Subject: Small two-channel tubing pump for our analysis benches

Hello,

Our labs feed reagents and samples in small, steady flows, and often two liquids at once. We need a two-channel peristaltic pump for microtubes, with both channels running at the same speed and in the same direction. We expect to take about 2,000 a year.

We use silicone tubing with a 1 mm bore and 3 mm outside diameter. Each channel should cover 0.01 to 5 mL/min, in either direction, against up to 1 bar. Nothing may flow back through a stopped pump. The liquid, water or ethanol, may touch only the tube. We autoclave the tubes at 121 °C, together with anything that stays fixed to them. They must not creep through the pump in use.

Tubes are changed several times a day, without tools. Closing a channel should take no more than 40 N, and releasing it no more than 20 N. Tubing lots vary, so the user must be able to adjust the squeeze of each channel separately, over at least 0.3 mm and in steps that can be found again. With tubes loaded, fingers must not reach the moving parts.

The pump stands on a crowded bench. Without tubes and cord it should stay within 145 mm wide, 300 mm deep and 165 mm high, and weigh no more than 3.5 kg. It runs on 100 V AC through a standard IEC 60320 C13 cord and should draw less than 20 W. Speed, direction and start are set on the pump itself, with a display that can be read from above.

Tubes do burst. A leak must not reach the mains parts, and the controls must bear drops of ethanol.

Some labs will later want four channels from one drive, so please leave a way to add two more.

Kind regards,
Laboratory equipment purchasing

# The design

**What the flow asks of the rotor**

The tube's bore has an area of 0.785 mm². On a 16.8 mm radius, one turn sweeps 0.785 × 106 = 83 mm³. The rollers keep part of that empty, so I count on about 0.06 mL a turn. The brief's range then needs about 0.17 to 83 rpm, and I design for 0.1 to 100 rpm.

The two walls of the tube add up to 2 mm. I close them to 0.8 of that, a working gap of 1.6 mm. The rollers are 8 mm across on a 26 mm circle, so they reach out to 17 mm. The track has a radius of 18.3 mm, which leaves 1.3 mm unloaded. I allow 0.3 mm for play and flex under the tube's push.

The track holds its full radius over about 90 degrees. Four rollers would stand 90 degrees apart, with no overlap to keep the tube shut at the handover. Eight would pinch the tube more often, and each pinch takes volume out of the turn. Six stand 60 degrees apart with 5 mm between them. One roller is always on the full radius, also at rest, so a latched channel should need no valve.

**Keeping leaks away from the mains**

A vertical motor with the head on top would fit the height, but a burst tube would then drain onto the motor and the mains parts. I put the head on a nose at the front, with its shaft horizontal. Behind it, in line, come bracket, motor and power supply, with the mains inlet in the rear panel.

Liquid that enters the nose meets four drain slots in the floor, ahead of the bracket. The supply stands on 10 mm spacers. The keypad and display lie on top, under a polyester film and pane that bear ethanol.

**Two tubes, each with its own squeeze**

One hinged lid over both tubes would have fewer parts, but it would need two adjusters inside it, and the tubes would have to be threaded on the pump. I give each tube a cartridge, 8 mm thick at 8.2 mm pitch. The user loads it in the hand and snaps it on.

The left leg hooks under a 6 mm rod, which is the hinge. The right leg is a spring latch, 2.4 mm thick, whose barb snaps 1.4 mm under a square bar. Barb and bar are undercut by 15 degrees, so the tube's push draws the latch in. A trigger below bends both latches clear, and the tubes lift the cartridges.

The cartridge is acetal, for the spring leg and the sliding faces. At full pull the trigger moves the leg about 2.4 mm at 32 mm from its root: 1.5 × 2.4 × 2.4 / 32² = 0.8% strain.

For the squeeze, a plain screw would give no setting that can be found again. Instead the track hangs on a thin neck, and a ratchet wheel with a cam presses on its far end. The cam moves that end by 0.86 mm over seven settings. The crest lies about halfway along, so the gap changes by over 0.4 mm.

**Holding the tube in place**

Silicone stops are bonded on the tube, 82 mm apart. The cartridge's legs are 84.5 mm apart outside, so the tube sits stretched by 3%, and by 8% over the rotor, and should not creep either way. Silicone goes through the autoclave with the tube. A third stop gives each tube a second, fresh length.

**The drive**

A geared DC motor would need an encoder to hold a speed range of 500 to 1. A stepper does it directly: at 1/16 step it makes 3,200 pulses a turn, or 9 a second at the lowest flow.

I estimate 0.15 N m for two tubes and 0.3 N m for four. A 42 mm motor of about 0.4 N m would leave little in hand, so I take a 57 mm one (NEMA 23) of 0.9 N m.

The rotor shaft ends in a 3 mm tang, which runs in a 3.5 mm slot of a brass coupling. The head therefore comes off with two screws. The front of the shaft carries the same slot, and the front plate has threaded inserts and peg holes, so a second head bolts onto the first.

**Frame and case**

A 2 mm steel bracket carries the motor behind and the head in front. A 40 N push on the front cartridge acts 55 mm ahead of it: 40 × 55 / (96 × 2² / 6) = 34 MPa at the bend, a quarter of the steel's yield.

Floor and rear panel are one bent steel chassis, which also carries the earth stud. The inlet's earth wire has its own nut there, and the wire to the supply has a second. The case is flame-retardant ABS, 3 mm thick, held by three screws a side.

**Making 2,000 a year**

- Case, head plates, head support, cartridges and ratchets are injection moulded. This asks for draft and cored-out thick places. The cartridge is parted at its rear face, so that no flash crosses the track.
- Chassis and bracket are laser-cut and bent, with one bend radius and clinch nuts where 2 mm is too thin for a thread.
- Shaft, discs, rollers, rods and coupling are turned. The shaft's journals and seats are ground.
- The trigger is sliced from an extruded aluminium profile, and the latch bar is sawn from square stainless bar.
- Tube stops are pressed in silicone.
- The keypad film is embossed and routed, the pane laser-cut and the plate cover die-cut. The control board is etched and populated, and the detent springs are coiled.
- Motor, supply, display, inlet, switch, bearings, roller bushes, tubing and fasteners are bought.

**Order of assembly**

1. Press the rear disc on the shaft, add pins and rollers, then press on the front disc.
2. Join the plates round rotor, rods and trigger, and screw on the latch bar.
3. Build motor, coupling and head support onto the bracket, and set this on the chassis. Add supply, inlet, switch and wiring.
4. Fit board, pane and keypad to the case. Plug in the board with the case lying beside the chassis, lower the case, push it back and screw it on.
5. Screw on the head through the hollow front inserts, then latch the loaded cartridges.

**Check against the brief**

- Size: met, 130 × 263 × 149.5 mm over the keys, within 145 × 300 × 165 mm.
- Mass: met, at most 3.1 kg of the 3.5 kg allowed. Motor and supply weigh 0.9 kg, chassis and bracket 0.8 kg, the case about 0.4 kg, and head, board and small parts under 1 kg.
- Power: met by calculation. The motor takes 6 W in its windings and 0.15 × 10.5 = 1.6 W at the shaft; with board and supply losses this is about 10 W, against a limit of 20 W.
- Mains: met. A C14 inlet takes the cord, and the supply accepts 100 to 240 V.
- Same speed and direction: met, as one rotor drives both tubes.
- Tube change without tools: met, with latch and trigger.
- Controls on the pump, display read from above: met, both lie on top.
- Flow of 0.01 to 5 mL/min: to be tested in both directions. It rests on the estimated 0.06 mL a turn.
- 1 bar and no backflow: missed during a tube change, when the trigger also opens the other channel, as told below. Otherwise to be tested: with its cartridge latched, one roller always closes the tube.
- Only the tube is wetted, and it can be autoclaved with its stops: met by layout and material. The bond is to be tested at 121 °C.
- No creep: to be tested.
- Closing under 40 N: to be tested. At the nominal setting I estimate 16 N along the cartridge's arc and 23 N pressed straight down; tighter settings take more, and the force at the tightest has to be worked out before release.
- Release under 20 N: to be tested. I estimate 11 N.
- Squeeze adjustable over 0.3 mm: met, over 0.4 mm in seven settings. Only one click opens the gap from nominal and five close it, so thick-walled lots have little room. The cam's radius must become 0.3 mm smaller, which puts nominal in the middle of the seven.
- Fingers: with both tubes loaded, to be tested with a probe. A guard covers the rollers' underside. With the cartridges off, protection is missed: the rotor is open from above and nothing stops it from running. Each cartridge therefore needs a switch that cuts the motor's current while it is unlatched, with a restart only by the start key. This brings wiring and a plug to a wet place; where they sit and how they stay dry has to be worked out.
- Leaks: drains and raised supply as above; to be tested with a burst tube.
- Ethanol on the controls: met by the polyester. The ABS round them may craze where it is stressed, which is to be tested.
- Four channels: provided for in part. The second head's tang enters the 10 mm bore of the front bearing. At the shaft's full 10 mm it would have no play there, so the tang is turned to 9.5 mm, which leaves 0.25 mm a side for misalignment. The second head's front cartridge lies 76 mm ahead of the front feet, so closing it may need a hand on the case; that head must get a foot of its own on the bench, to keep the pump from tipping. How this foot is fixed and levelled has to be worked out. The second head also adds 36.4 mm of depth. With a case 266 mm deep that would make 302 mm, 2 mm over the limit set for the pump, so case and chassis are 3 mm shorter behind the supply. Measured to the mains switch, this gives 263.2 + 36.4 = 299.6 mm.

One more trade-off: the trigger releases both cartridges at once, so changing one tube also opens the other channel. Under pressure that channel would flow back, so the trigger must become two, one for each cartridge; how a finger pulls just one at 8.2 mm pitch has to be worked out.

Still open, as the model that follows has none of these changes:

- Before release: cartridge switches, separate triggers and the smaller cam, with the closing force at its tightest setting worked out.
- Can wait for the second head: its foot.

design.py (build123d, millimetres) builds the pieces and their assembly, and ends with product, the parts list, where each made piece names the folder of its shop programs. Its other words: bodies: what moves as one, the first standing still; joins: how the copies of a body hold; joints: a tree, each at 0 in the pose drawn; after: joints that move first; holds_by: the pair that keeps a setting, or hand, or load; stops: copies that meet at the end of a range; followers: pushed along until they touch; springs: their two ends; cables: drawn only; order: each copy with the way it comes from, and how far; show: about six seconds of the product at work; along: threaded on before the wire is fixed; pushed: stays until it is moved on; limbs: a latch, tab or flap that bends as part of its piece; yearly: how many are made in a year; spec: the ratings, loads, sizes and flows of such a product; harnesses: wires and cables with their ends, holds and runs, cut to length. Part 1 of 2:

FILE: design.py
"""Two-channel cartridge peristaltic pump: a stepper drive in a moulded case, with a six-roller head on its nose."""
from math import asin, cos, degrees, radians, sin, sqrt, tan

from build123d import *


AXIS = 59  # the shaft above the bench
DRAFT, FINE_DRAFT = 1, 0.6
PLAY = 0.2  # of a fit in a moulding

# Case
WALL, RIM_Z, TOP = 3, 3, 149
FLANK_X, FLANK_TOP, FLANK_Y = 65, 124, (67.5, 83)  # half width at the rim; y of the front edge at the rim and at the top
TAIL = [(247, RIM_Z), (263, 40), (259, FLANK_TOP)]  # rear edge of the flanks
BODY_X, BODY_TOP, BODY_Y = 63, 146, (45, 71)
HUMP_X, HUMP_Y = 55, (168, 200, 248)  # the top narrows between the first two, and ends at the third
CONSOLE_X, CONSOLE_Y, CONSOLE_END = 55, (43.5, 67), 192
NOSE_X, NOSE_Y, NOSE_TOP = 53, 41.5, 116.5
CASE_SCREWS = [(85.5, 12), (232.5, 12), (249.5, 108.5)]
KEYPAD, KEYPAD_Y, KEYPAD_R, KEYPAD_SINK = (84, 90), 136.5, 10, 0.3
FILM, EMBOSS = 0.28, 0.5
WINDOW, WINDOW_Y, WINDOW_R, PANE = (62, 22), 155.5, 1.5, (70, 30, 1)
MENU_KEY, CLUSTER, CLUSTER_SIZE = (-22.5, 105), (14, 114.5), 36
KEYS = [MENU_KEY, CLUSTER] + [(CLUSTER[0] + i * 11, CLUSTER[1] + j * 11) for j in (1, -1) for i in (-1, 1)]

# Control board
BOARD, BOARD_Y, BOARD_T = (90, 100), 137, 1.6
KEY_H, KEY_TRAVEL = 11, 0.25
KEY_TOP = TOP - KEYPAD_SINK + EMBOSS  # the stems touch the embossed keys from below
BOARD_TOP = KEY_TOP - KEY_H
BOARD_HOLES = [(x, y) for y in (-45, -1, 45) for x in (-40, 40)]
DISPLAY, DISPLAY_ROWS, PIN_PITCH = (68, 28, 6.5), (-32, 32), 2.54  # five pins at each end go through the board
DISPLAY_PINS = [(x, k * PIN_PITCH) for x in DISPLAY_ROWS for k in range(-2, 3)]
POWER_PLUG, MOTOR_PLUG = (-29, 42), (16.25, 40)  # pin 1 on the board, which lies face down

# Chassis and drive
SHEET, BEND_R, FLOOR_Z, FLANGE = 2, 2, 4, 15
FLOOR_TOP = FLOOR_Z + SHEET
CLINCH = {3: (4.2, 6.3, 1.5), 4: (5.4, 7.9, 2)}  # self-clinching nuts: hole, body, height
CHASSIS_X, FLOOR_Y, PANEL_Y, PANEL_Z, SLANT = 55.5, 45.5, 258, (34, 120.5), 65
CASE_FIT, RELIEF = 0.3, 2  # room between chassis and case; slot at the end of a flange
SLANT_Y = PANEL_Y - (PANEL_Z[0] - FLOOR_Z) / tan(radians(SLANT))
FLOOR_FLANGE, PANEL_FLANGE = (76, 239), (97, 119)
FEET = [(x, y) for y in (54, 230) for x in (-40, 40)]
FLOOR_VENTS = [(x, 112) for x in range(-24, 25, 8)]
DRAINS, DRAIN = [(x, y) for y in (56, 65) for x in (-14, 14)], (22, 3)  # what leaks in at the nose falls out before the bracket
FLOOR_TIES, BRACKET_TIE, TIE_SLOT = [(42, 128), (42, 201)], (45, 92), (2.5, 5)  # bridges for cable ties
TIE_PITCH = 7
FLOOR_TIE_SLOTS = [(x + k * TIE_PITCH / 2, y) for x, y in FLOOR_TIES for k in (-1, 1)]
SEAL, SEAL_SQUEEZE = (110, 4, 8), 1.2  # foam strip between the roof and the rear panel
SEAL_AT = (0, PANEL_Y - SHEET + SEAL_SQUEEZE - SEAL[1] / 2, FLANK_TOP - WALL)
PANEL_VENTS = [(x, 77) for x in range(-44, -19, 8)]
VENT = (3, 30)
INLET, INLET_CUT, SOCKET_UP = (38, 71.5), (27.4, 31.4), 5.5  # IEC 60320 C14 with fuse drawer
PLUG_L = 50
SWITCH, SWITCH_CUT = (2, 77), (12.9, 19.2)
SUPPLY, SUPPLY_AT, TERMINAL_PITCH, TERMINAL_H = (78, 51, 28), (-14, 166), 7.62, 14
SUPPLY_HOLES, SUPPLY_LIFT = [(SUPPLY_AT[0] + k * 27.5, SUPPLY_AT[1]) for k in (-1, 1)], 10  # on spacers, clear of a wet floor
EARTH, WASHER_T, LUG_T, NUT_H = (6, 219), 0.5, 0.8, 3.2
EARTH_LUGS = [FLOOR_TOP + WASHER_T, FLOOR_TOP + 2 * WASHER_T + LUG_T + NUT_H]  # the inlet's ring terminal, then the supply's, each under a nut of its own
BRACKET_Y, BRACKET_X, BRACKET_TOP, BRACKET_FOOT = 69, 48, 98, 36
BRACKET_HOLES = [(x, y) for y in (81, 97) for x in (-39, 39)]
MOTOR, MOTOR_L, MOTOR_PITCH, MOTOR_PILOT, MOTOR_SHAFT, MOTOR_REACH = 56.4, 56, 47.14, 38.1, 6.35, 21  # NEMA 23
MOTOR_Y, MOTOR_FLANGE = BRACKET_Y + SHEET, 5
MOTOR_HOLES = [(i * MOTOR_PITCH / 2, j * MOTOR_PITCH / 2) for j in (-1, 1) for i in (-1, 1)]
PILOT_PLAY = 0.1  # of motor, support and head, which centre on one another
COUPLING_D, COUPLING_L, COUPLING_Y, SET_SCREW_AT, SHAFT_FLAT = 16, 25, 37.5, 19, 0.5
COUPLING_SLOT, COUPLING_LEAD, COUPLING_CORE, COUPLING_SEAT = 6, 0.8, 5.8, COUPLING_Y + COUPLING_L - MOTOR_Y + MOTOR_REACH  # the step in its bore stops on the motor's shaft

# Inside the mains switch: depths from the rocker's pivot
ROCKER_SWING, ROCKER_HEEL, ROCKER_PIN, STEM_W, STEM_L = 20, (7.6, 2.4), 2, 3.8, 6.8
SWITCH_WELL, FULCRUM, CONTACT_AT = (12, 10), 8.8, 4.5
BLADE, BLADE_TILT, EAR_GAP, EAR_H = (4, 10, 0.5), 10, 5.2, 3.4
HORNS, HORN = [(side * BLADE[0] / 2, 0) for side in (-1, 1)], (1, 0.9, 2.2)  # on the fulcrum, in notches of the blade
PLUNGER_D, PLUNGER_L = 2.4, 4.5
TOGGLE_WIRE, TOGGLE_COILS, TOGGLE_FITTED, TOGGLE_FREE = 0.45, 7, 5.7, 7  # the plunger's spring
PLUNGER_TIP = (FULCRUM * cos(radians(BLADE_TILT)) - BLADE[2] - PLUNGER_D / 2) / cos(radians(ROCKER_SWING / 2 + BLADE_TILT)) + PLUNGER_D / 2
PLUNGER_TOP = PLUNGER_TIP - PLUNGER_L
TOGGLE_SEAT = PLUNGER_TOP - TOGGLE_FITTED

# Head: x across, y up from the shaft
PLATE_T, GAP = 10, 16.4
HEAD_L = 2 * PLATE_T + GAP
PLATE_X, PLATE_TOP, PLATE_FOOT, PLATE_WEB, COVER_T, SEAM = 43, 26.4, -34.9, 3, 1.5, 0.3
MOUNTS = [(-31.7, -12.7), (31.7, -12.7)]
INSERT = (5.6, 8)  # M4, drawn at the root of its knurl
DOWELS, DOWEL_D, PEG_L = [(-18.4, 0), (18.4, 0)], 4.4, 4  # the rear plate's pegs fit the support, or another head's front
MOUNT_GRIP, MOUNT_THREAD = 7, 5  # captive screws: the thread draws back into the rear plate
HOOK, ROD_D, ROD_SINK, ROD_THREAD = (-36, -2), 6, 1, 8
RODS = [HOOK, (-19, -14), (19, -14)]
GUARD_R, GUARD_ARC = (19, 21.2), 88
BAR, BAR_AT, BAR_SEAT, BAR_SEAT_L = 6, (40, -1.7), 2, GAP + 2
BAR_IN, BAR_TOP, BAR_UNDER = BAR_AT[0] - BAR / 2, BAR_AT[1] + BAR / 2, BAR_AT[1] - BAR / 2
BAR_SCREW = (2.5, 4.7, 12)  # thread, head, length
PIN_D, TRIGGER_AT, TRIGGER_W, TRIGGER_SWING = 3, (26.5, -19.5), 16, 11  # pivot
BEARING, BEARING_SEAT, BEARING_LIP, RING_D = (10, 19, 5), 18.95, 16.5, 24.3  # 6800
SUPPORT_X, SUPPORT_FOOT, SUPPORT_L, LOBES = 38.3, -21.5, 27, [(-31.7, 30), (31.7, 30)]
SUPPORT_SCREWS = [(x, y) for y in (-14, 20) for x in (-43, 43)]
SUPPORT_PEGS, SUPPORT_PEG_D = [(-43, 3), (43, 3)], 4

# Rotor
ROLLERS, ROLLER_D, ROLLER_R, ROLLER_L = 6, 8, 13, 15.3
BUSH = (3.04, 4.5, 5, 7.5, 0.75)  # bore, outside, length, flange, its thickness
DISC_D, DISC_T, DISC_BORE, DISC_SPAN, PIN_HOLE = 32, 2.5, 12, 17, PIN_D - 0.01
RECESS_R = ROLLER_R + BUSH[3] / 2 + 0.65  # in the plates, clear of the bushes' flanges
COLLAR_D, PRESS, JOURNAL, END_FLOAT = 14, 0.03, 10.004, 0.3  # the journals are k5
TANG, TANG_W, TANG_L, SLOT, SLOT_L = 3, 9.5, 6, 3.5, 5.5  # the slots take 0.25 of misalignment; the front one takes a second head's tang, within the bearing's bore
SHAFT_Y = (1, HEAD_L + TANG_L)
BEARING_Y = (COVER_T, HEAD_L - COVER_T - BEARING[2])
DISC_Y = ((HEAD_L - DISC_SPAN) / 2 - DISC_T, (HEAD_L + DISC_SPAN) / 2)

# Cartridge and tube
CARTRIDGE_T, CARTRIDGE_TOP, LEFT_LEG, RIGHT_LEG, HANDLE_UNDER = 8, 51.2, -43.3, 41.2, 32.7
CHANNELS = [HEAD_L / 2 - GAP / 4, HEAD_L / 2 + GAP / 4]
TUBE_D, TUBE_BORE, TUBE_UP, LEAD_R = 3, 1, 9, 10
GIVE = 0.3  # what play and flex open under the tube's push
TRACK_R = ROLLER_R + ROLLER_D / 2 + 0.8 * (TUBE_D - TUBE_BORE) - GIVE  # under load it closes the tube to 0.8 of two walls
LEAD_X = sqrt((TRACK_R - TUBE_D / 2 + LEAD_R) ** 2 - (TUBE_UP + LEAD_R) ** 2)
WRAP = degrees(asin(LEAD_X / (TRACK_R - TUBE_D / 2 + LEAD_R)))  # half the track's arc
WINDOW_X = (-33, 30.5)
LATCH_T, LATCH_ROOT, LATCH_TIP, BARB, OVERTRAVEL = 2.4, 24, -13, 1.4, 0.6
UNDERCUT = 15  # of barb and bar, so that the load draws the latch in
HOOK_LIP, NECK_X, NECK_Y = 1.3, -22, (11.5, 14.4)
SEAT, SEAT_NECK, FORK = 4.4, 2.6, 3.4  # widths of the tube's way through both legs; the seat clears a 2 x 4 tube
RATCHET_AT, RATCHET_T, WHEEL_R, TAB_R, TAB_ANGLE = (22.5, 39.6), 3.6, 11.5, (16.3, 23.5), -24
CLICK, CLICKS, CAM_THROW = 9, range(-1, 6), 0.95  # seven settings
BUMP, BUMP_R = (25, 27.5), 4
CORINGS = [(24.5, 27, 2.1), (34.6, 27.8, 1.4)]  # x, y, radius
BALL_D, SPRING_D, SPRING_WIRE, SPRING_FITTED, SPRING_FREE = 2.5, 2.4, 0.4, 8, 10  # detent
BALL_R = WHEEL_R + 0.85
SPRING_X = RATCHET_AT[0] - BALL_R - BALL_D / 2 - SPRING_FITTED
STOP_L, STOP_W, STOP_UNDER, STOP_TONGUE = 7, 7, 5.4, 14
STOP_SPAN = 82  # free tube between neighbouring stops: the legs stretch it 3%, the rotor 8%
OUTLET_TAILS = [((124, -3, 43), (145, 0, 25), (167, 4, 17), (215, 16, 6)), ((125, 9, 44), (149, 13, 25), (171, 19, 17), (215, 30, 6))]
INLET_TAILS = [((-82, 13, 55), (-114, 5, 28)), ((-86, 18, 56), (-116, 10, 29))]
DROOP = 42  # slope of the tubes at the outer stops

BASE = (Align.CENTER, Align.CENTER, Align.MIN)
HUNG = (Align.CENTER, Align.CENTER, Align.MAX)


def polar(r, angle, about=(0, 0)):
    return about[0] + r * cos(radians(angle)), about[1] + r * sin(radians(angle))


def outline(*corners):
    """A polygon; a third number rounds that corner."""
    with BuildSketch() as shape:
        Polygon(*[c[:2] for c in corners], align=None)
        for x, y, *radius in corners:
            if radius:
                fillet(shape.vertices().sort_by_distance((x, y, 0))[0], radius[0])
    return shape.sketch


def mirrored(*corners):
    """The same, from its right half."""
    return outline(*corners, *[(-x, *rest) for x, *rest in reversed(corners)])


def drafted(shape, z0, z1, angle=FINE_DRAFT):
    """A flat shape, extruded from z0 to z1 and narrowing on the way."""
    with BuildPart() as prism:
        extrude(shape, abs(z1 - z0), dir=(0, 0, 1))
        draft([face for face in prism.faces() if abs(face.normal_at().Z) < 0.1], Plane.XY, angle)
        if z1 < z0:
            mirror(about=Plane.XY, mode=Mode.REPLACE)
    return Pos(0, 0, z0) * prism.part


def bent(*points):
    """Section of a bent sheet whose outer face runs through the points, turning left."""
    with BuildSketch() as section:
        with BuildLine():
            FilletPolyline(*points, radius=BEND_R + SHEET)
            offset(amount=SHEET, side=Side.LEFT)
        make_face()
    return section.sketch


def insert_hole(depth):
    """The tapered hole of a heat-set insert."""
    mouth = INSERT[0] / 2 + 0.04
    Cone(mouth - depth * tan(radians(FINE_DRAFT)), mouth, depth, align=HUNG, mode=Mode.SUBTRACT)


def flank(z):
    """Half width of the case at height z."""
    return FLANK_X - (z - RIM_Z) * tan(radians(DRAFT))


# ---------------------------------------------------------------- case

def tier(plan, front, top, radius, inset):
    """One tier of the case: a drafted plan under a leaning front and a flat top, with softened edges."""
    lean = (front[1] - front[0]) / (top - RIM_Z)
    side = outline((front[0] + inset - 2 * lean, RIM_Z - 2), (300, RIM_Z - 2), (300, top - inset), (front[1] + inset * (1 - lean), top - inset, radius - inset))
    with BuildPart() as block:
        add(drafted(plan, RIM_Z, TOP + 1, DRAFT))
        extrude(Plane.YZ * side, 80, both=True, mode=Mode.INTERSECT)
        if not inset:
            fillet([block.edges().sort_by_distance((x, 0, AXIS))[0] for x in (-200, 200)], 1.5)
    return block.part


def flank_side():
    return outline((0, RIM_Z), (*TAIL[0], 8), TAIL[1], TAIL[2], (TAIL[2][0], TOP), (0, TOP))


def case_form(inset):
    """The outside of the case; with an inset, the room in it."""
    flanks, body, hump, console, nose = (x - inset for x in (FLANK_X, BODY_X, HUMP_X, CONSOLE_X, NOSE_X))
    with BuildPart() as form:
        add(drafted(mirrored((nose, NOSE_Y + inset), (nose, 75)), RIM_Z, NOSE_TOP - inset, DRAFT))
        fillet(form.edges().filter_by(Axis.Y).group_by(Axis.Z)[-1], 9 - inset)
        if not inset:
            fillet(form.edges().sort_by_distance((0, 0, TOP))[0], 1.5)
        add(tier(mirrored((console, 30), (console, CONSOLE_END - inset, 17 - inset)), CONSOLE_Y, TOP, 14, inset))
        add(tier(mirrored((body, 30), (body, HUMP_Y[0], 60), (hump, HUMP_Y[1], 60), (hump, HUMP_Y[2] - inset, 9 - inset)), BODY_Y, BODY_TOP, 12, inset))
        add(tier(mirrored((flanks, 30), (flanks, 280)), FLANK_Y, FLANK_TOP, 14, inset))
        extrude(Plane.YZ * flank_side(), 80, both=True, mode=Mode.INTERSECT)
    return form.part


def support_outline(grow=0):
    with BuildSketch() as shape:
        add(mirrored((SUPPORT_X + grow, SUPPORT_FOOT - grow, 2), (SUPPORT_X + grow, LOBES[0][1] - 1 + grow / 2)))
        with Locations(*LOBES):
            Circle(SUPPORT_X - LOBES[1][0] + grow)
    return shape.sketch


def make_case():
    with BuildPart() as case:
        add(case_form(0))
        add(case_form(WALL), mode=Mode.SUBTRACT)
        with Locations(*[(x, BOARD_Y + y, BOARD_TOP) for x, y in BOARD_HOLES]):  # board bosses
            Cone(3, 3.15, TOP - 2 - BOARD_TOP, align=BASE)
            Cylinder(1.15, 7.5, align=BASE, mode=Mode.SUBTRACT)
        with BuildSketch(Plane.YZ):  # rib in front of the roof seal
            y, z = SEAL_AT[1] - SEAL[1] / 2, SEAL_AT[2]
            add(outline((y, z + 1), (y - 1.8, z + 1), (y - 1.5, z - SEAL[2]), (y, z - SEAL[2])))
        extrude(amount=SEAL[0] / 2, both=True)
        with BuildSketch(Plane.XY.offset(TOP)):
            with Locations((0, KEYPAD_Y)):
                RectangleRounded(KEYPAD[0] + 0.6, KEYPAD[1] + 0.6, KEYPAD_R + 0.3)
        extrude(amount=-KEYPAD_SINK, mode=Mode.SUBTRACT)
        with Locations((0, WINDOW_Y, TOP)):
            Box(PANE[0] + 0.4, PANE[1] + 0.4, KEYPAD_SINK + PANE[2], align=HUNG, mode=Mode.SUBTRACT)
            Box(*WINDOW, WALL, align=HUNG, mode=Mode.SUBTRACT)
        with Locations(*[(x, y, TOP) for x, y in KEYS]):
            Hole(4.5, WALL)
        with BuildSketch(Plane.XZ.offset(-NOSE_Y)):
            with Locations((0, AXIS)):
                add(support_outline(1.6))
        extrude(amount=-2 * WALL, mode=Mode.SUBTRACT)
        with Locations(*case_screws()):
            CounterSinkHole(2.25, 4.3, WALL + 0.5, counter_sink_angle=90)
    return case.part


def case_screws():
    return [Pos(side * (flank(z) + 0.06), y, z) * Rot(0, side * 90, 0) for side in (1, -1) for y, z in CASE_SCREWS]


def key_faces():
    """The menu key, and a cluster of four keys round a start key."""
    with BuildSketch() as keys:
        with Locations(CLUSTER):
            RectangleRounded(CLUSTER_SIZE, CLUSTER_SIZE, 2)
            Rectangle(CLUSTER_SIZE, 2, mode=Mode.SUBTRACT)
            Rectangle(2, CLUSTER_SIZE, mode=Mode.SUBTRACT)
            Rectangle(18, 18, rotation=45, mode=Mode.SUBTRACT)
            RectangleRounded(14, 14, 1, rotation=45)
        with Locations(MENU_KEY):
            RectangleRounded(17, 17, 2)
    return keys.sketch


def keypad_blank():
    with BuildSketch() as blank:
        with Locations((0, KEYPAD_Y)):
            RectangleRounded(*KEYPAD, KEYPAD_R)
        with Locations((0, WINDOW_Y)):
            RectangleRounded(*WINDOW, WINDOW_R, mode=Mode.SUBTRACT)
    return blank.sketch


def make_keypad():
    with BuildPart() as film:
        extrude(keypad_blank(), FILM)
        extrude(Pos(0, 0, FILM) * key_faces(), EMBOSS, taper=45)
        extrude(key_faces(), EMBOSS, taper=45, mode=Mode.SUBTRACT)
    return film.part


def make_pane():
    with BuildPart() as pane:
        Box(*PANE, align=BASE)
    return pane.part


def make_board():
    with BuildPart() as board:
        with BuildSketch():
            RectangleRounded(*BOARD, 3)
            with Locations(*BOARD_HOLES):
                Circle(1.6, mode=Mode.SUBTRACT)
            with Locations(*[(x, WINDOW_Y - BOARD_Y + y) for x, y in DISPLAY_PINS]):
                Circle(0.5, mode=Mode.SUBTRACT)
        extrude(amount=BOARD_T)
    return board.part


# ---------------------------------------------------------------- chassis and drive

def inside(z):
    """Half width of the chassis at height z."""
    return flank(z) - WALL - CASE_FIT


def floor_front():
    """The right half of the floor's front end, which reaches into the nose."""
    return [(NOSE_X - WALL - 1.5, FLOOR_Y), (CHASSIS_X, FLOOR_Y + 7)]


def make_chassis():
    lean = tan(radians(DRAFT))
    floor_x, panel_x = inside(FLOOR_Z), inside(PANEL_FLANGE[0])
    rear_y, rear_top = FLOOR_FLANGE[1] + RELIEF, PANEL_FLANGE[0] - RELIEF
    with BuildPart() as rear:  # between the flanges it reaches out to the case
        with BuildSketch(Plane.YZ):
            add(bent((rear_y, FLOOR_Z), (SLANT_Y, FLOOR_Z), (PANEL_Y, PANEL_Z[0]), (PANEL_Y, PANEL_Z[1])))
        extrude(amount=FLANK_X, both=True)
        with BuildSketch(Plane.XZ):
            add(mirrored((floor_x, FLOOR_Z), (inside(rear_top), rear_top), (CHASSIS_X, rear_top), (CHASSIS_X, PANEL_Z[1])))
        extrude(amount=-PANEL_Y, mode=Mode.INTERSECT)
    with BuildPart() as chassis:
        with BuildSketch(Plane.XZ.offset(-FLOOR_FLANGE[0])):
            add(bent((0, FLOOR_Z), (floor_x, FLOOR_Z), (floor_x - FLANGE * lean, FLOOR_Z + FLANGE)))
        extrude(amount=FLOOR_FLANGE[0] - FLOOR_FLANGE[1])
        with BuildSketch(Plane((panel_x, PANEL_Y, PANEL_FLANGE[0]), x_dir=(1, 0, lean), z_dir=(-lean, 0, 1))):
            add(bent((0, -FLANGE), (0, 0), (-8, 0)))
        extrude(amount=PANEL_FLANGE[1] - PANEL_FLANGE[0])
        with BuildSketch(Plane.YZ):
            with Locations(*CASE_SCREWS):
                Circle(CLINCH[4][0] / 2)
        extrude(amount=FLANK_X, mode=Mode.SUBTRACT)
        mirror(about=Plane.YZ)
        with BuildSketch(Plane.XY.offset(FLOOR_Z)):
            add(mirrored(*floor_front(), (CHASSIS_X, rear_y)))
        extrude(amount=SHEET)
        add(rear.part)
        with BuildSketch(Plane.XY.offset(FLOOR_Z)):
            with Locations(*FLOOR_VENTS):
                SlotOverall(VENT[1], VENT[0], rotation=90)
            with Locations(*DRAINS):
                SlotOverall(*DRAIN)
            with Locations(*FLOOR_TIE_SLOTS):
                Rectangle(*TIE_SLOT)
            with Locations(*BRACKET_HOLES):
                Circle(2.25)
            with Locations(EARTH):
                Circle(2)
            with Locations(*SUPPLY_HOLES):
                Circle(1.7)
        extrude(amount=SHEET, mode=Mode.SUBTRACT)
        with BuildSketch(Plane.XZ.offset(-PANEL_Y)):
            with Locations(*PANEL_VENTS):
                SlotOverall(VENT[1], VENT[0], rotation=90)
            for at, size in ((INLET, INLET_CUT), (SWITCH, SWITCH_CUT)):
                with Locations(at):
                    Rectangle(*size)
        extrude(amount=SHEET, mode=Mode.SUBTRACT)
    return chassis.part


def make_bracket():
    with BuildPart() as bracket:
        with BuildSketch(Plane.YZ):
            add(bent((BRACKET_Y, BRACKET_TOP), (BRACKET_Y, FLOOR_TOP), (BRACKET_Y + BRACKET_FOOT, FLOOR_TOP)))
        extrude(amount=BRACKET_X, both=True)
        with Locations(head(0, 0, BRACKET_Y)):
            Hole((MOTOR_PILOT + PILOT_PLAY) / 2, SHEET)
            with Locations(*SUPPORT_PEGS):
                Hole((SUPPORT_PEG_D + PILOT_PLAY) / 2, SHEET)
            with Locations(*MOTOR_HOLES):
                Hole(2.25, SHEET)
            with Locations(*SUPPORT_SCREWS):
                Hole(CLINCH[3][0] / 2, SHEET)
        with Locations((BRACKET_TIE[0] - TIE_PITCH / 2, MOTOR_Y, BRACKET_TIE[1])):
            Box(TIE_SLOT[0], 2 * SHEET, TIE_SLOT[1], mode=Mode.SUBTRACT)
        with Locations(*[(x, y, FLOOR_TOP + SHEET) for x, y in BRACKET_HOLES]):
            Hole(CLINCH[4][0] / 2, SHEET)
    return bracket.part


def support_room():
    """The hollow of the support, with a way out at the top and the bottom for the motor's screws."""
    with BuildPart() as room:
        add(drafted(support_outline(-WALL), 0, SUPPORT_L - WALL))
        add(drafted(mirrored((LOBES[1][0], -40), (LOBES[1][0], 50)), 0, 6))
    return room.part


def make_support():
    reach = BRACKET_Y - HEAD_L
    with BuildPart() as support:
        add(drafted(support_outline(), 0, SUPPORT_L))
        add(drafted(mirrored((BRACKET_X, SUPPORT_FOOT + 1, 3), (BRACKET_X, 26, 3)), 0, WALL))
        add(support_room(), mode=Mode.SUBTRACT)
        with Locations(*[(x, y, SUPPORT_L) for x, y in MOUNTS + LOBES]):
            Cone(5.6, 5.5, reach - SUPPORT_L, align=BASE)
        with Locations(*[(x, y, SUPPORT_L) for x, y in DOWELS]):
            Cone(4.3, 4.2, reach - SUPPORT_L, align=BASE)
        with Locations(*SUPPORT_PEGS):
            Cone(SUPPORT_PEG_D / 2 - 0.05, SUPPORT_PEG_D / 2, SHEET, align=HUNG)
        with Locations((0, 0, reach)):
            Hole(COUPLING_D / 2 + 2, reach - SUPPORT_L + WALL)
            with Locations(*MOUNTS, *LOBES):
                insert_hole(reach - SUPPORT_L + WALL)
            with Locations(*DOWELS):
                Cone(DOWEL_D / 2 - 0.05, DOWEL_D / 2, PEG_L + 1.5, align=HUNG, mode=Mode.SUBTRACT)
        with Locations(*[(x, y, WALL) for x, y in SUPPORT_SCREWS]):
            Hole(1.7, WALL)
    return support.part


def make_coupling():
    with BuildPart() as coupling:
        Cylinder(COUPLING_D / 2, COUPLING_L, align=HUNG)
        chamfer(coupling.edges().filter_by(GeomType.CIRCLE), 0.5)
        Hole(COUPLING_CORE / 2)
        with Locations((0, 0, -COUPLING_L)):
            Cylinder(MOTOR_SHAFT / 2 + 0.01, COUPLING_SEAT, align=BASE, mode=Mode.SUBTRACT)
        with BuildSketch(Plane.XZ):
            add(mirrored((SLOT / 2, -COUPLING_SLOT), (SLOT / 2, -COUPLING_LEAD), (SLOT / 2 + COUPLING_LEAD, 0)))
        extrude(amount=COUPLING_D, both=True, mode=Mode.SUBTRACT)
        with Locations(Pos(0, COUPLING_D / 2, -SET_SCREW_AT) * Rot(-90, 0, 0)):
            Hole(2, COUPLING_D / 2)
    return coupling.part


# ---------------------------------------------------------------- head

def plate_outline():
    return outline((-PLATE_X, PLATE_FOOT, 3), (8, PLATE_FOOT, 3), (8, -25.1, 2), (26.8, -25.1), (PLATE_X, -8.9), (PLATE_X, PLATE_TOP, 3), (-PLATE_X, PLATE_TOP, 3))


def panel_outline(inset=0.0):
    """The field inside a plate's rim."""
    with BuildSketch() as panel:
        add(outline((-40, -32), (5, -32), (5, -22.1, 5), (16.6, -22.1), (33.7, -5), (33.7, 4), (40, 4), (40, 23.4), (-40, 23.4)))
        if inset:
            offset(amount=-inset, kind=Kind.INTERSECTION)
    return panel.sketch


def guard_section():  # keeps fingers from the rollers' underside
    with BuildSketch() as guard:
        Circle(GUARD_R[1])
        Circle(GUARD_R[0], mode=Mode.SUBTRACT)
        add(outline((0, 0), polar(40, -90 - GUARD_ARC / 2), polar(40, -90 + GUARD_ARC / 2)), mode=Mode.INTERSECT)
    return guard.sketch


def plate(front, stock=0.0):
    """An end plate, from its inner face at z = 0; stock is left for boring and tapping."""
    seat, recess = PLATE_T - COVER_T, PLATE_T - DISC_Y[0] + 0.6
    with BuildPart() as part:
        add(drafted(plate_outline(), 0, PLATE_T))
        fillet(part.edges().group_by(Axis.Z)[-1], 0.8)
        add(drafted(panel_outline(), PLATE_T, seat), mode=Mode.SUBTRACT)
        add(drafted(panel_outline(1.1), seat, PLATE_WEB), mode=Mode.SUBTRACT)
        Cone(RECESS_R + 2.4, RECESS_R + 2.2, recess + 2.5, align=BASE)  # bosses under the cover
        Cone(RING_D / 2 + 0.1, RING_D / 2, PLATE_T, align=BASE)
        with Locations(*DOWELS):
            Cone(4.2, 4, seat, align=BASE) if front else Cone(3, 2.85, PLATE_T, align=BASE)
        with Locations(MOUNTS[0]):
            Cone(4.3, 4.2, PLATE_T, align=BASE)
        with Locations(*MOUNTS):
            Cone(5.1, 5, seat if front else PLATE_T, align=BASE)
        add(drafted(outline((29, BAR_UNDER), (35, BAR_UNDER), (35, BAR_TOP), (29, BAR_TOP)), 0, seat))
        Cone(RECESS_R, RECESS_R - 0.1, recess, align=BASE, mode=Mode.SUBTRACT)
        if stock:
            Cone(BEARING_SEAT / 2 - stock / 2, BEARING_SEAT / 2 - stock, seat, align=BASE, mode=Mode.SUBTRACT)
        else:
            Cylinder(BEARING_SEAT / 2, seat, align=BASE, mode=Mode.SUBTRACT)
        Hole(BEARING_LIP / 2)
        with Locations(*RODS):
            Cylinder((ROD_D + PILOT_PLAY) / 2, ROD_SINK, align=BASE, mode=Mode.SUBTRACT)
            Hole(1.7)
        with Locations(TRIGGER_AT):
            Cone(PIN_D / 2 + 0.12, PIN_D / 2 + 0.06, 6, align=BASE, mode=Mode.SUBTRACT)
        if front:
            with Locations(*[(x, y, PLATE_T) for x, y in DOWELS]):
                Hole(DOWEL_D / 2, PEG_L + 0.5)
            with Locations(*[(x, y, PLATE_T) for x, y in MOUNTS]):
                insert_hole(PLATE_T)
        else:
            add(drafted(guard_section(), 0, 0.4 - GAP))
            with Locations(*[(x, y, PLATE_T) for x, y in DOWELS]):
                Cone((DOWEL_D - PILOT_PLAY) / 2, (DOWEL_D - PILOT_PLAY) / 2 - 0.05, PEG_L, align=BASE)
            with Locations(*MOUNTS):
                Cone(3.75, 3.7, PLATE_T - MOUNT_GRIP, align=BASE, mode=Mode.SUBTRACT)
                Hole(1.65 if stock else 2)  # tapped M4, and keeps the screw
            with Locations(*[(x, y, PLATE_T) for x, y in MOUNTS]):
                Cone(2.2, 2.26, MOUNT_THREAD, align=HUNG, mode=Mode.SUBTRACT)
        for pocket in band_pockets():
            add(drafted(pocket, 0, PLATE_T - 2.5), mode=Mode.SUBTRACT)
        with Locations(BAR_AT):
            Box(BAR, BAR + PLAY, PLATE_T, align=BASE, mode=Mode.SUBTRACT)
        with Locations(Pos(BAR_IN, BAR_AT[1], PLATE_T / 2) * Rot(0, 90, 0)):
            Hole(1, 7)
    return part.part


def band_pockets():  # coring of the wide rim
    return [outline((18.5, -23.4), (24.5, -23.4), (21.5, -20.2)), outline((35.5, -6.5), (37.6, -11.6), (41, -8.2), (41, -6.5))]


def make_front_plate():
    return plate(True)


def make_rear_plate():
    return mirror(plate(False), Plane.XY)


def make_cover():
    with BuildPart() as cover:
        with BuildSketch():
            add(panel_outline(SEAM))
            Circle(RING_D / 2 + SEAM, mode=Mode.SUBTRACT)
            with Locations(MOUNTS[0]):
                Circle(4.2 + SEAM, mode=Mode.SUBTRACT)
            with Locations(*DOWELS):
                Circle(DOWEL_D / 2, mode=Mode.SUBTRACT)
        extrude(amount=COVER_T)
    return cover.part


def make_rod():
    length = GAP + 2 * ROD_SINK
    with BuildPart() as rod:
        Cylinder(ROD_D / 2, length)
        chamfer(rod.edges().filter_by(GeomType.CIRCLE), 0.3)
        Hole(1.25)
        with Locations(Pos(0, 0, length / 2), Pos(0, 0, -length / 2) * Rot(180, 0, 0)):
            Hole(1.5, ROD_THREAD)
    return rod.part


def bar_screws():
    return [Pos(BAR / 2, y, 0) * Rot(0, 90, 0) for y in (PLATE_T / 2, HEAD_L - PLATE_T / 2)]


def make_bar():
    with BuildPart() as bar:
        Box(BAR, HEAD_L, BAR, align=(Align.CENTER, Align.MIN, Align.CENTER))
        with Locations(*bar_screws()):
            CounterSinkHole(1.35, BAR_SCREW[1] / 2, BAR, counter_sink_angle=90)
        with BuildSketch(Plane(Pos(-BAR / 2, HEAD_L / 2, -BAR / 2) * Rot(0, -UNDERCUT, 0))):  # the barbs' seat
            SlotCenterToCenter(BAR_SEAT_L, 2 * BAR_SEAT, rotation=90)
        extrude(amount=-2, mode=Mode.SUBTRACT)
    return bar.part


def trigger_section():
    heel = RODS[2][1] - ROD_D / 2 - 1.1
    with BuildSketch() as section:
        for path, radius in ((((39.85, -8.1), (36.1, -19.8), (43.6, -27.6)), 4), (((17.5, heel), (30, heel), (36.6, -19.6)), 6)):
            with BuildLine():
                FilletPolyline(*path, radius=radius)
                offset(amount=1.1)
            make_face()
        with Locations(TRIGGER_AT):
            Circle(3.6)
            Circle(PIN_D / 2 + 0.1, mode=Mode.SUBTRACT)
    return section.sketch


def make_trigger():
    with BuildPart() as trigger:
        extrude(trigger_section(), TRIGGER_W / 2, both=True)
    return trigger.part


def shaft_steps():
    """Diameter, and how far behind the head's face it ends."""
    seat, pilot = DISC_BORE + PRESS, DISC_BORE - 0.2  # on the pilot the front disc still turns, to find its pins
    return [(JOURNAL, BEARING_Y[0] + BEARING[2] + END_FLOAT), (pilot, DISC_Y[0] + 0.5), (seat, DISC_Y[0] + DISC_T), (COLLAR_D, DISC_Y[1]), (seat, BEARING_Y[1]), (JOURNAL, HEAD_L), (TANG_W, SHAFT_Y[1])]


def make_shaft():
    with BuildPart() as shaft:
        start = SHAFT_Y[0]
        for d, end in shaft_steps():
            with Locations((0, 0, start)):
                Cylinder(d / 2, end - start, align=BASE)
            start = end
        ends = shaft.edges().filter_by(GeomType.CIRCLE).sort_by(Axis.Z)
        chamfer([ends[0], ends[-1]], 0.4)
        Box(SLOT, COLLAR_D, SHAFT_Y[0] + SLOT_L, align=BASE, mode=Mode.SUBTRACT)
        with Locations(*[(side * (TANG + BEARING[0]) / 2, 0, SHAFT_Y[1]) for side in (-1, 1)]):
            Box(BEARING[0], COLLAR_D, TANG_L, align=HUNG, mode=Mode.SUBTRACT)
    return shaft.part


ROLLER_AT = [polar(ROLLER_R, 90 + k * 360 / ROLLERS) for k in range(ROLLERS)]


def make_disc():
    with BuildPart() as disc:
        Cylinder(DISC_D / 2, DISC_T, align=HUNG)
        Hole(DISC_BORE / 2)
        chamfer(disc.edges().filter_by(GeomType.CIRCLE), 0.3)
        with Locations(*ROLLER_AT):
            CounterSinkHole(PIN_HOLE / 2, PIN_D / 2 + 0.2, counter_sink_angle=90)
    return disc.part


def make_roller():
    with BuildPart() as roller:
        Cylinder(ROLLER_D / 2, ROLLER_L)
        chamfer(roller.edges().filter_by(GeomType.CIRCLE), 0.3)
        Hole(BUSH[1] / 2)
    return roller.part


# ---------------------------------------------------------------- cartridge and tube

def cartridge_outline():
    """Handle, hook leg, track on its springy neck, latch and stop post."""
    latch, barb, lead, play = BAR_IN - 0.03, BAR_UNDER - 0.03, TUBE_UP + TUBE_D / 2, ROD_D / 2 + PLAY / 2
    x, y, track_top, nose = HOOK[0], HOOK[1] + PLAY / 2 - 0.03, 26, BAR_IN + BARB
    roof, lip = y + play + HOOK_LIP, y - play + HOOK_LIP  # the tube's push seats the rod behind the lip
    jaws = [(LEFT_LEG, roof, 1), (x - 0.5, roof), polar(play, 50, (x, y)), polar(play, 220, (x, y)), (x - 2.6, lip), (x - 4, lip, 0.5)]
    hook = [*jaws, (x - 4, y - 8, 1), (x + 9, y - 8, 6), (x + 9, y + 7, 3), (WINDOW_X[0], TUBE_UP - 1, 2)]
    track = [(WINDOW_X[0], NECK_Y[0], 1.5), (NECK_X - 2, NECK_Y[0], 2), (NECK_X, lead, 2), (23, lead, 1.5), (BUMP[0] + BUMP_R, 22, 3), (BUMP[0] + BUMP_R, BUMP[1]),
             (BUMP[0] - BUMP_R, BUMP[1]), (BUMP[0] - BUMP_R, track_top, 1), (NECK_X, track_top, 2), (NECK_X, NECK_Y[1], 2)]
    window = [(WINDOW_X[0], NECK_Y[1], 2), (WINDOW_X[0], 43.5, 1.5), (-22, 37, 1), (-22, HANDLE_UNDER, 1), (WINDOW_X[1], HANDLE_UNDER), (WINDOW_X[1], LATCH_ROOT + 3, 1)]
    catch = [(latch - LATCH_T, LATCH_ROOT, 2), (latch - LATCH_T, LATCH_TIP), (35.4, LATCH_TIP), (nose, barb - 3.8), (nose, barb + BARB * tan(radians(UNDERCUT))), (latch, barb), (latch, LATCH_ROOT, 0.7)]
    post = [(38.7, LATCH_ROOT, 0.7), (38.7, BAR_TOP + OVERTRAVEL), (RIGHT_LEG, BAR_TOP + OVERTRAVEL), (RIGHT_LEG, 25, 2)]
    handle = [(35.6, 30.6, 1), (38, 36, 6), (38, CARTRIDGE_TOP, 13), (LEFT_LEG, CARTRIDGE_TOP, 8)]
    with BuildSketch() as frame:
        add(outline(*hook, *track, *window, *catch, *post, *handle))
        with Locations(BUMP):
            Circle(BUMP_R)
        with Locations((x, y)):
            Circle(play, mode=Mode.SUBTRACT)
        Circle(TRACK_R, mode=Mode.SUBTRACT)
        fillet([frame.vertices().sort_by_distance((side * sqrt(TRACK_R**2 - lead**2), lead, 0))[0] for side in (-1, 1)], LEAD_R - TUBE_D / 2)
    return frame.sketch


def ratchet_slot():
    """The room between the cheeks, with the step that ends the ratchet's travel and the bore of its detent."""
    step = [polar(r, 167, RATCHET_AT) for r in (14, WHEEL_R + 0.6)]
    half, lean = RATCHET_T / 2 + 0.15, tan(radians(FINE_DRAFT))
    with BuildPart() as slot:
        extrude(outline((step[0][0], 70), *step, (step[1][0], HANDLE_UNDER - 0.2), (WINDOW_X[1], HANDLE_UNDER - 0.2), (35.6, 31), (70, 23), (70, 70)), CARTRIDGE_T, both=True)
        extrude(Plane.XZ * outline((8, -half), (70, -half - 62 * lean), (70, half + 62 * lean), (8, half)), 80, both=True, mode=Mode.INTERSECT)
        with Locations(Pos(SPRING_X, RATCHET_AT[1]) * Rot(0, 90, 0)):
            Cylinder((BALL_D + PLAY) / 2, 12, align=BASE)
    return slot.part


def forks():
    """The keyhole through each leg: the tube is pushed up through its neck, and the stop's tongue lies on its lips."""
    lip = TUBE_UP - STOP_UNDER - 0.05
    keyhole = mirrored((FORK / 2, -20), (FORK / 2, lip - 1.6), (SEAT_NECK / 2, lip - 0.8), (SEAT_NECK / 2, lip), (SEAT / 2, lip), (SEAT / 2, TUBE_UP + SEAT / 2, 2))
    return [Plane((x + way, 0, 0), x_dir=(0, 0, way), z_dir=(-way, 0, 0)) * drafted(keyhole, 0, reach) for x, way, reach in ((LEFT_LEG, -1, 18), (RIGHT_LEG, 1, 10))]


def make_cartridge():
    face = CARTRIDGE_T / 2
    field = outline((-40, 13, 1), (-35.5, 13, 1), (-35.5, 45.5, 2), (-32, 45.5, 3), (-19.5, 39, 2), (-19.5, 36, 1), (6, 36, 1), (6, 48.3, 1), (-40, 48.3, 5))
    coring = outline((-41, 13.3, 1), (-35.3, 13.3, 1), (-35.3, 44, 2), (-31, 44.6, 2), (-19.8, 38.4, 2), (-19.8, 35, 1), (8.6, 35, 1), (8.6, 40.5, 1), (6.6, 42, 1), (6.6, 49, 1), (-41, 49, 5.5))
    with BuildSketch() as web:
        add(outline((-19.7, 23.7, 1), (-19.7, 13, 1), (20.8, 13, 1), (26.5, 23.7, 1)))
        Circle(TRACK_R + 2.3, mode=Mode.SUBTRACT)
    with BuildPart() as cartridge:
        add(drafted(cartridge_outline(), -face, face))  # parted at its rear face, so that no flash crosses the track
        for side in (-1, 1):
            extrude(Pos(0, 0, side * face) * web.sketch, 2.2, dir=(0, 0, -side), mode=Mode.SUBTRACT)
        extrude(Pos(0, 0, face) * field, -0.8, mode=Mode.SUBTRACT)
        add(drafted(coring, -face, -0.6), mode=Mode.SUBTRACT)  # coring from behind
        for x, y, r in CORINGS:
            with Locations((x, y, -face)):
                Cone(r, r - 0.08, 5.5, align=BASE, mode=Mode.SUBTRACT)
        with Locations(Pos(SPRING_X - 1.5, RATCHET_AT[1]) * Rot(0, 90, 0)):
            Cylinder(2.7, 10, align=BASE)
        add([ratchet_slot(), *forks()], mode=Mode.SUBTRACT)
        with Locations(RATCHET_AT):
            Hole(PIN_D / 2 - 0.04)
    return cartridge.part


def make_ratchet():
    cam = polar(CAM_THROW, 174)
    reach = (Vector(BUMP) - Vector(RATCHET_AT) - Vector(cam)).length - BUMP_R - 0.02
    with BuildPart() as ratchet:
        with BuildSketch():
            Circle(WHEEL_R)
            add(outline((0, 0), polar(30, 196), (0, -30), polar(30, TAB_ANGLE)), mode=Mode.SUBTRACT)
            with Locations(cam):
                Circle(reach)
            add(outline((0, 0), polar(TAB_R[0] + 1, TAB_ANGLE), polar(TAB_R[0] + 1, -8), polar(WHEEL_R - 1, 30)))
            add(outline((0, 0), polar(WHEEL_R, 110), polar(13, 122)))  # end stop
            with Locations(*[polar(BALL_R, 180 - k * CLICK) for k in CLICKS]):
                Circle(BALL_D / 2, mode=Mode.SUBTRACT)
            Circle((PIN_D + PLAY) / 2, mode=Mode.SUBTRACT)
        extrude(amount=RATCHET_T / 2)
        add(drafted(outline(polar(TAB_R[0], TAB_ANGLE), (*polar(TAB_R[1], TAB_ANGLE), 0.8), (*polar(TAB_R[1], -15), 0.8), polar(TAB_R[0], -6)), 0, CARTRIDGE_T / 2 - 0.4))
        mirror(about=Plane.XY)
    return ratchet.part


def make_spring():
    return ring(SPRING_D, SPRING_D - 2 * SPRING_WIRE, SPRING_FITTED)


def make_stop():
    with BuildPart() as stop:
        add(drafted(mirrored((STOP_W / 2, -STOP_UNDER - 0.5, 1), (STOP_W / 2, 2.5, 2)), 0, STOP_L / 2))
        tongue = outline((0, -STOP_UNDER), (STOP_TONGUE / 2, -STOP_UNDER), (STOP_TONGUE / 2, -2.8), (0, -2.4))
        extrude(Plane.ZY * tongue, SEAT / 2 - 0.05, both=True)
        mirror(about=Plane.XY)
        Hole(TUBE_D / 2 + 0.02)
    return stop.part


RISE, FALL, RUN_OUT = Vector(1, 0.25, 0.8), Vector(cos(radians(DROOP)), 0, -sin(radians(DROOP))), Vector(1, 0.2, 0)


def outlet(k):
    """The bow of a tube between its second and its third stop."""
    return Edge.make_spline([Vector(RIGHT_LEG + STOP_L + 4, CHANNELS[k], AXIS + TUBE_UP), Vector(OUTLET_TAILS[k][0]) - FALL * STOP_L], [Vector(1, 0, 0), FALL])


def tube(k):
    """Channel k: from its cut inlet end, between two stops and over the rotor, and down past the third stop."""
    y, z, along = CHANNELS[k], AXIS + TUBE_UP, Vector(1, 0, 0)
    crest = [Vector(x, y, AXIS + up) for x, up in (polar(TRACK_R - TUBE_D / 2, 90 + a) for a in (WRAP, -WRAP))]
    enter, fall, after = Vector(LEFT_LEG - STOP_L - 3, y, z), outlet(k), Vector(OUTLET_TAILS[k][0]) + FALL * STOP_L
    with BuildLine() as path:
        Spline(*reversed(INLET_TAILS[k]), enter, tangents=(RISE, along))
        Line(enter, (-LEAD_X, y, z))
        rise = TangentArc((-LEAD_X, y, z), crest[0], tangent=along)
        arch = TangentArc(*crest, tangent=rise % 1)
        TangentArc(crest[1], (LEAD_X, y, z), tangent=arch % 1)
        Line((LEAD_X, y, z), fall @ 0)
        add(fall)
        Line(fall @ 1, after)
        Spline(after, *OUTLET_TAILS[k][1:], tangents=(FALL, RUN_OUT))
    with BuildPart() as hose:
        with BuildSketch(Plane(INLET_TAILS[k][-1], z_dir=RISE)):
            Circle(TUBE_D / 2)
            Circle(TUBE_BORE / 2, mode=Mode.SUBTRACT)
        sweep(path=path.wire())
    return hose.part


def stop_places(k):
    seats = [(x, CHANNELS[k], AXIS + TUBE_UP) for x in (LEFT_LEG - STOP_L / 2, RIGHT_LEG + STOP_L / 2)]
    spare = outlet(k) @ 1 + FALL * (STOP_SPAN - 4 - outlet(k).length + STOP_L / 2)
    return [Plane(at, x_dir=(0, 1, 0), z_dir=way).location for at, way in zip([*seats, spare], [(1, 0, 0), (1, 0, 0), FALL])]


# ---------------------------------------------------------------- bought parts

def ring(outside, bore, length):
    with BuildPart() as part:
        Cylinder(outside / 2, length, align=BASE)
        if bore:
            Hole(bore / 2)
    return part.part


def turned(*corners):
    """A round part from its half section (radius, z)."""
    with BuildPart() as part:
        revolve(Plane.XZ * outline(*corners), Axis.Z)
    return part.part


def screw(d, length, head, high=0.0, socket=0.0):
    """Pan or socket head; countersunk if it has no height."""
    r, top = d / 2, head / 2
    crown = [(r, 0), (top, 0), (top, high, 0.3 if socket else 0.55 * high), (0, high)] if high else [(r, r - top), (top, 0), (0, 0)]
    with BuildPart() as part:
        add(turned((0, -length), (0.8 * r, -length), (r, 0.2 * r - length), *crown))
        with BuildSketch(Plane.XY.offset(high)):
            if socket:
                RegularPolygon(socket / 2, 6, major_radius=False)
            else:
                Rectangle(0.55 * head, 0.12 * head)
                Rectangle(0.12 * head, 0.55 * head)
        extrude(amount=-0.35 * d, mode=Mode.SUBTRACT)
    return part.part


def captive_screw():
    length = MOUNT_GRIP + MOUNT_THREAD
    with BuildPart() as part:
        add(screw(4, length, 7, 2.8, 2.5))
        add(Pos(0, 0, -MOUNT_GRIP) * ring(5, 2.8, MOUNT_GRIP), mode=Mode.SUBTRACT)
    return part.part


def set_screw():
    with BuildPart() as part:
        add(turned((0, -5), (1.5, -5), (2, -4.5), (2, 0), (0, 0)))
        with BuildSketch():
            RegularPolygon(1, 6, major_radius=False)
        extrude(amount=-1.6, mode=Mode.SUBTRACT)
    return part.part


def nut(locking=False):
    with BuildPart() as part:
        with BuildSketch():
            RegularPolygon(3.5, 6, major_radius=False)
        extrude(amount=NUT_H)
        if locking:
            Cylinder(3.3, 5, align=BASE)
        Hole(2)
    return part.part


def clinch_nut(d):
    shank, body, high = CLINCH[d]
    return turned((d / 2, -0.9), (shank / 2, -0.9), (shank / 2, 0), (body / 2, 0), (body / 2, high), (d / 2, high))


def dowel(length):
    r = PIN_D / 2
    return turned((0, 0), (r - 0.3, 0), (r, 0.3), (r, length - 0.3), (r - 0.3, length), (0, length))


def bearing_rings():
    bore, outside, width = BEARING[0] / 2, BEARING[1] / 2, BEARING[2]
    inner = turned((bore + 0.3, 0), (6.45, 0), (6.45, width), (bore + 0.3, width), (bore, width - 0.3), (bore, 0.3))
    outer = turned((6.5, 0.3), (7.7, 0.3), (7.7, 0), (outside - 0.3, 0), (outside, 0.3), (outside, width - 0.3), (outside - 0.3, width), (7.7, width), (7.7, width - 0.3), (6.5, width - 0.3))
    return inner, outer


def bush():
    bore, outside, length, flange, lip = BUSH
    return turned((bore / 2, lip - length), (outside / 2, lip - length), (outside / 2, 0), (flange / 2, 0), (flange / 2, lip), (bore / 2, lip))


def motor():
    with BuildPart() as body:
        Box(MOTOR, MOTOR, MOTOR_L, align=HUNG)
        fillet(body.edges().filter_by(Axis.Z), 4)
        with Locations(*[(1.1 * x, 1.1 * y, -MOTOR_FLANGE) for x, y in MOTOR_HOLES]):
            Box(14, 14, MOTOR_L, align=HUNG, mode=Mode.SUBTRACT)
        Cylinder(MOTOR_PILOT / 2, 1.6, align=BASE)
        Hole(MOTOR_SHAFT / 2 + 0.02, MOTOR_L - 5)
        with Locations(*MOTOR_HOLES):
            Hole(2.5)
    return body.part


def motor_shaft():
    with BuildPart() as shaft:
        with Locations((0, 0, MOTOR_REACH)):
            Cylinder(MOTOR_SHAFT / 2, MOTOR_REACH + MOTOR_L - 5, align=HUNG)
        with Locations((0, MOTOR_SHAFT - SHAFT_FLAT, MOTOR_REACH)):
            Box(MOTOR_SHAFT, MOTOR_SHAFT, 15, align=HUNG, mode=Mode.SUBTRACT)
    return shaft.part


def supply():
    with BuildPart() as unit:
        Box(*SUPPLY, align=BASE)
        with Locations((SUPPLY[0] / 2, 0, TERMINAL_H)):
            Box(22, SUPPLY[1], SUPPLY[2], align=BASE, mode=Mode.SUBTRACT)
        with Locations(*[(x - SUPPLY_AT[0], 0) for x, _ in SUPPLY_HOLES]):
            Cylinder(1.5, 6, align=BASE, mode=Mode.SUBTRACT)
    return unit.part

def panel_body(cut, depth, bezel):
    """A unit that snaps into the rear panel, whose outer face is z = 0."""
    with BuildPart() as unit:
        Box(cut[0] + bezel, cut[1] + bezel, 2, align=BASE)
        Box(cut[0] - 0.2, cut[1] - 0.2, depth, align=HUNG)
        barbs = mirrored((cut[1] / 2 - 0.2, -SHEET - 4), (cut[1] / 2 + 0.5, -SHEET - PLAY))
        extrude(Plane.YZ * barbs, 3, both=True)
    return unit.part


C14_PINS = [(-7, 2, 12), (7, 2, 12), (0, -2, 15)]  # x, y, length: the earth pin makes first


def c13_section(grow):
    return Pos(0, -SOCKET_UP) * mirrored((6.5 + grow, -7.75 - grow), (11.5 + grow, -2.75 - grow), (11.5 + grow, 7.75 + grow, 2))


def inlet():
    with BuildPart() as unit:
        add(panel_body(INLET_CUT, 20, 3))
        extrude(Pos(0, 0, 2) * c13_section(0.05), -17, mode=Mode.SUBTRACT)
        for x, y, length in C14_PINS:
            with Locations((x, y - SOCKET_UP, -15)):
                Box(2, 4, length, align=BASE)
        with Locations((0, 10, 2)):
            Box(22, 8, 0.6, align=BASE)  # fuse drawer
    return unit.part


def cord_plug():
    with BuildPart() as plug:
        for z, wide, high in ((2, 25, 17), (22, 24, 17), (38, 16, 15)):
            with BuildSketch(Plane.XY.offset(z)):
                with Locations((0, -SOCKET_UP)):
                    RectangleRounded(wide, high, 4)
        loft(ruled=True)
        add(Pos(0, -SOCKET_UP) * turned((0, 38), (7.4, 38), (7, 46, 5), (4, PLUG_L), (0, PLUG_L)))
        extrude(Pos(0, 0, 2) * c13_section(0), -16.5)
        with Locations(*[(x, y - SOCKET_UP, -15) for x, y, _ in C14_PINS]):
            Box(1.96, 4, 16, align=BASE, mode=Mode.SUBTRACT)
    return plug.part


def in_stem(depth):
    """A place on the axis of the rocker's stem, with the switch off."""
    return Rot(-ROCKER_SWING / 2, 0, 0) * Pos(0, 0, -depth)


def switch_body():
    """Two ledges stop the rocker. On the floor stand the blade's rest, its fulcrum and the fixed contact."""
    well, floor = SWITCH_WELL[0] / 2, -SWITCH_WELL[1]
    off, on = -ROCKER_HEEL[1], -ROCKER_HEEL[0] * sin(radians(ROCKER_SWING)) - ROCKER_HEEL[1] * cos(radians(ROCKER_SWING))
    with BuildPart() as unit:
        add(panel_body(SWITCH_CUT, 11, 2))
        room = outline((8.3, 2), (-8.3, 2), (-8.3, on), (-well, on), (-well, floor), (-0.6, floor), (0, -FULCRUM), (0.6, floor), (well, floor), (well, off), (8.3, off))
        extrude(Plane.YZ * room, 5.05, both=True, mode=Mode.SUBTRACT)
        Cylinder(ROCKER_PIN / 2 + 0.02, SWITCH_CUT[0], rotation=(0, 90, 0), mode=Mode.SUBTRACT)
        with Locations(*[(0, side * (CONTACT_AT - 0.75), floor) for side in (-1, 1)]):
            Box(BLADE[0], 1.5, -floor - FULCRUM - CONTACT_AT * tan(radians(BLADE_TILT)), align=BASE)
        with Locations(*[(x, y, floor) for x, y in HORNS]):
            Box(*HORN, align=BASE)
    return unit.part


def rocker():
    heel, under = ROCKER_HEEL
    with BuildPart() as part:
        extrude(Plane.YZ * outline((-heel, -under), (heel, -under), (7, 2.4), (0, 2.8), (-6, 5.2)), 5, both=True)
        Cylinder(ROCKER_PIN / 2, 12, rotation=(0, 90, 0))
        with Locations(in_stem(TOGGLE_SEAT)):
            Box(STEM_W, STEM_W, STEM_L - TOGGLE_SEAT, align=HUNG)
            Cylinder(PLUNGER_D / 2 + 0.05, STEM_L - TOGGLE_SEAT, align=HUNG, mode=Mode.SUBTRACT)
    return part.part


def plunger():
    with BuildPart() as part:
        with Locations((0, 0, PLUNGER_D / 2)):
            Sphere(PLUNGER_D / 2)
            Cylinder(PLUNGER_D / 2, PLUNGER_L - PLUNGER_D / 2, align=BASE)
    return part.part


def contact_blade():
    """A see-saw under the plunger; by its ears the stem also forces a stuck contact open."""
    with BuildPart() as part:
        Box(*BLADE, align=BASE)
        with Locations(*[(0, side * (EAR_GAP + BLADE[2]) / 2) for side in (-1, 1)]):
            Box(BLADE[0] / 2, BLADE[2], EAR_H, align=BASE)
        with Locations(*HORNS):
            Box(HORN[0] + PLAY, HORN[1] + PLAY, BLADE[2], align=BASE, mode=Mode.SUBTRACT)
    return part.part


def key_body():
    with BuildPart() as body:
        Box(6, 6, 3.5, align=BASE)
        with Locations((0, 0, 3.5)):
            Hole(1.77, 2 + KEY_TRAVEL)
    return body.part


def display():
    with BuildPart() as unit:
        Box(*DISPLAY, align=BASE)
        with Locations(*DISPLAY_PINS):
            Cylinder(0.45, BOARD_T + 1, align=HUNG)
    return unit.part


# ---------------------------------------------------------------- assembly

def head(x, up, y):
    """A place on the head: x across, up from the shaft, y behind its face. The piece's z points at the user."""
    return Pos(x, y, AXIS + up) * Rot(90, 0, 0)
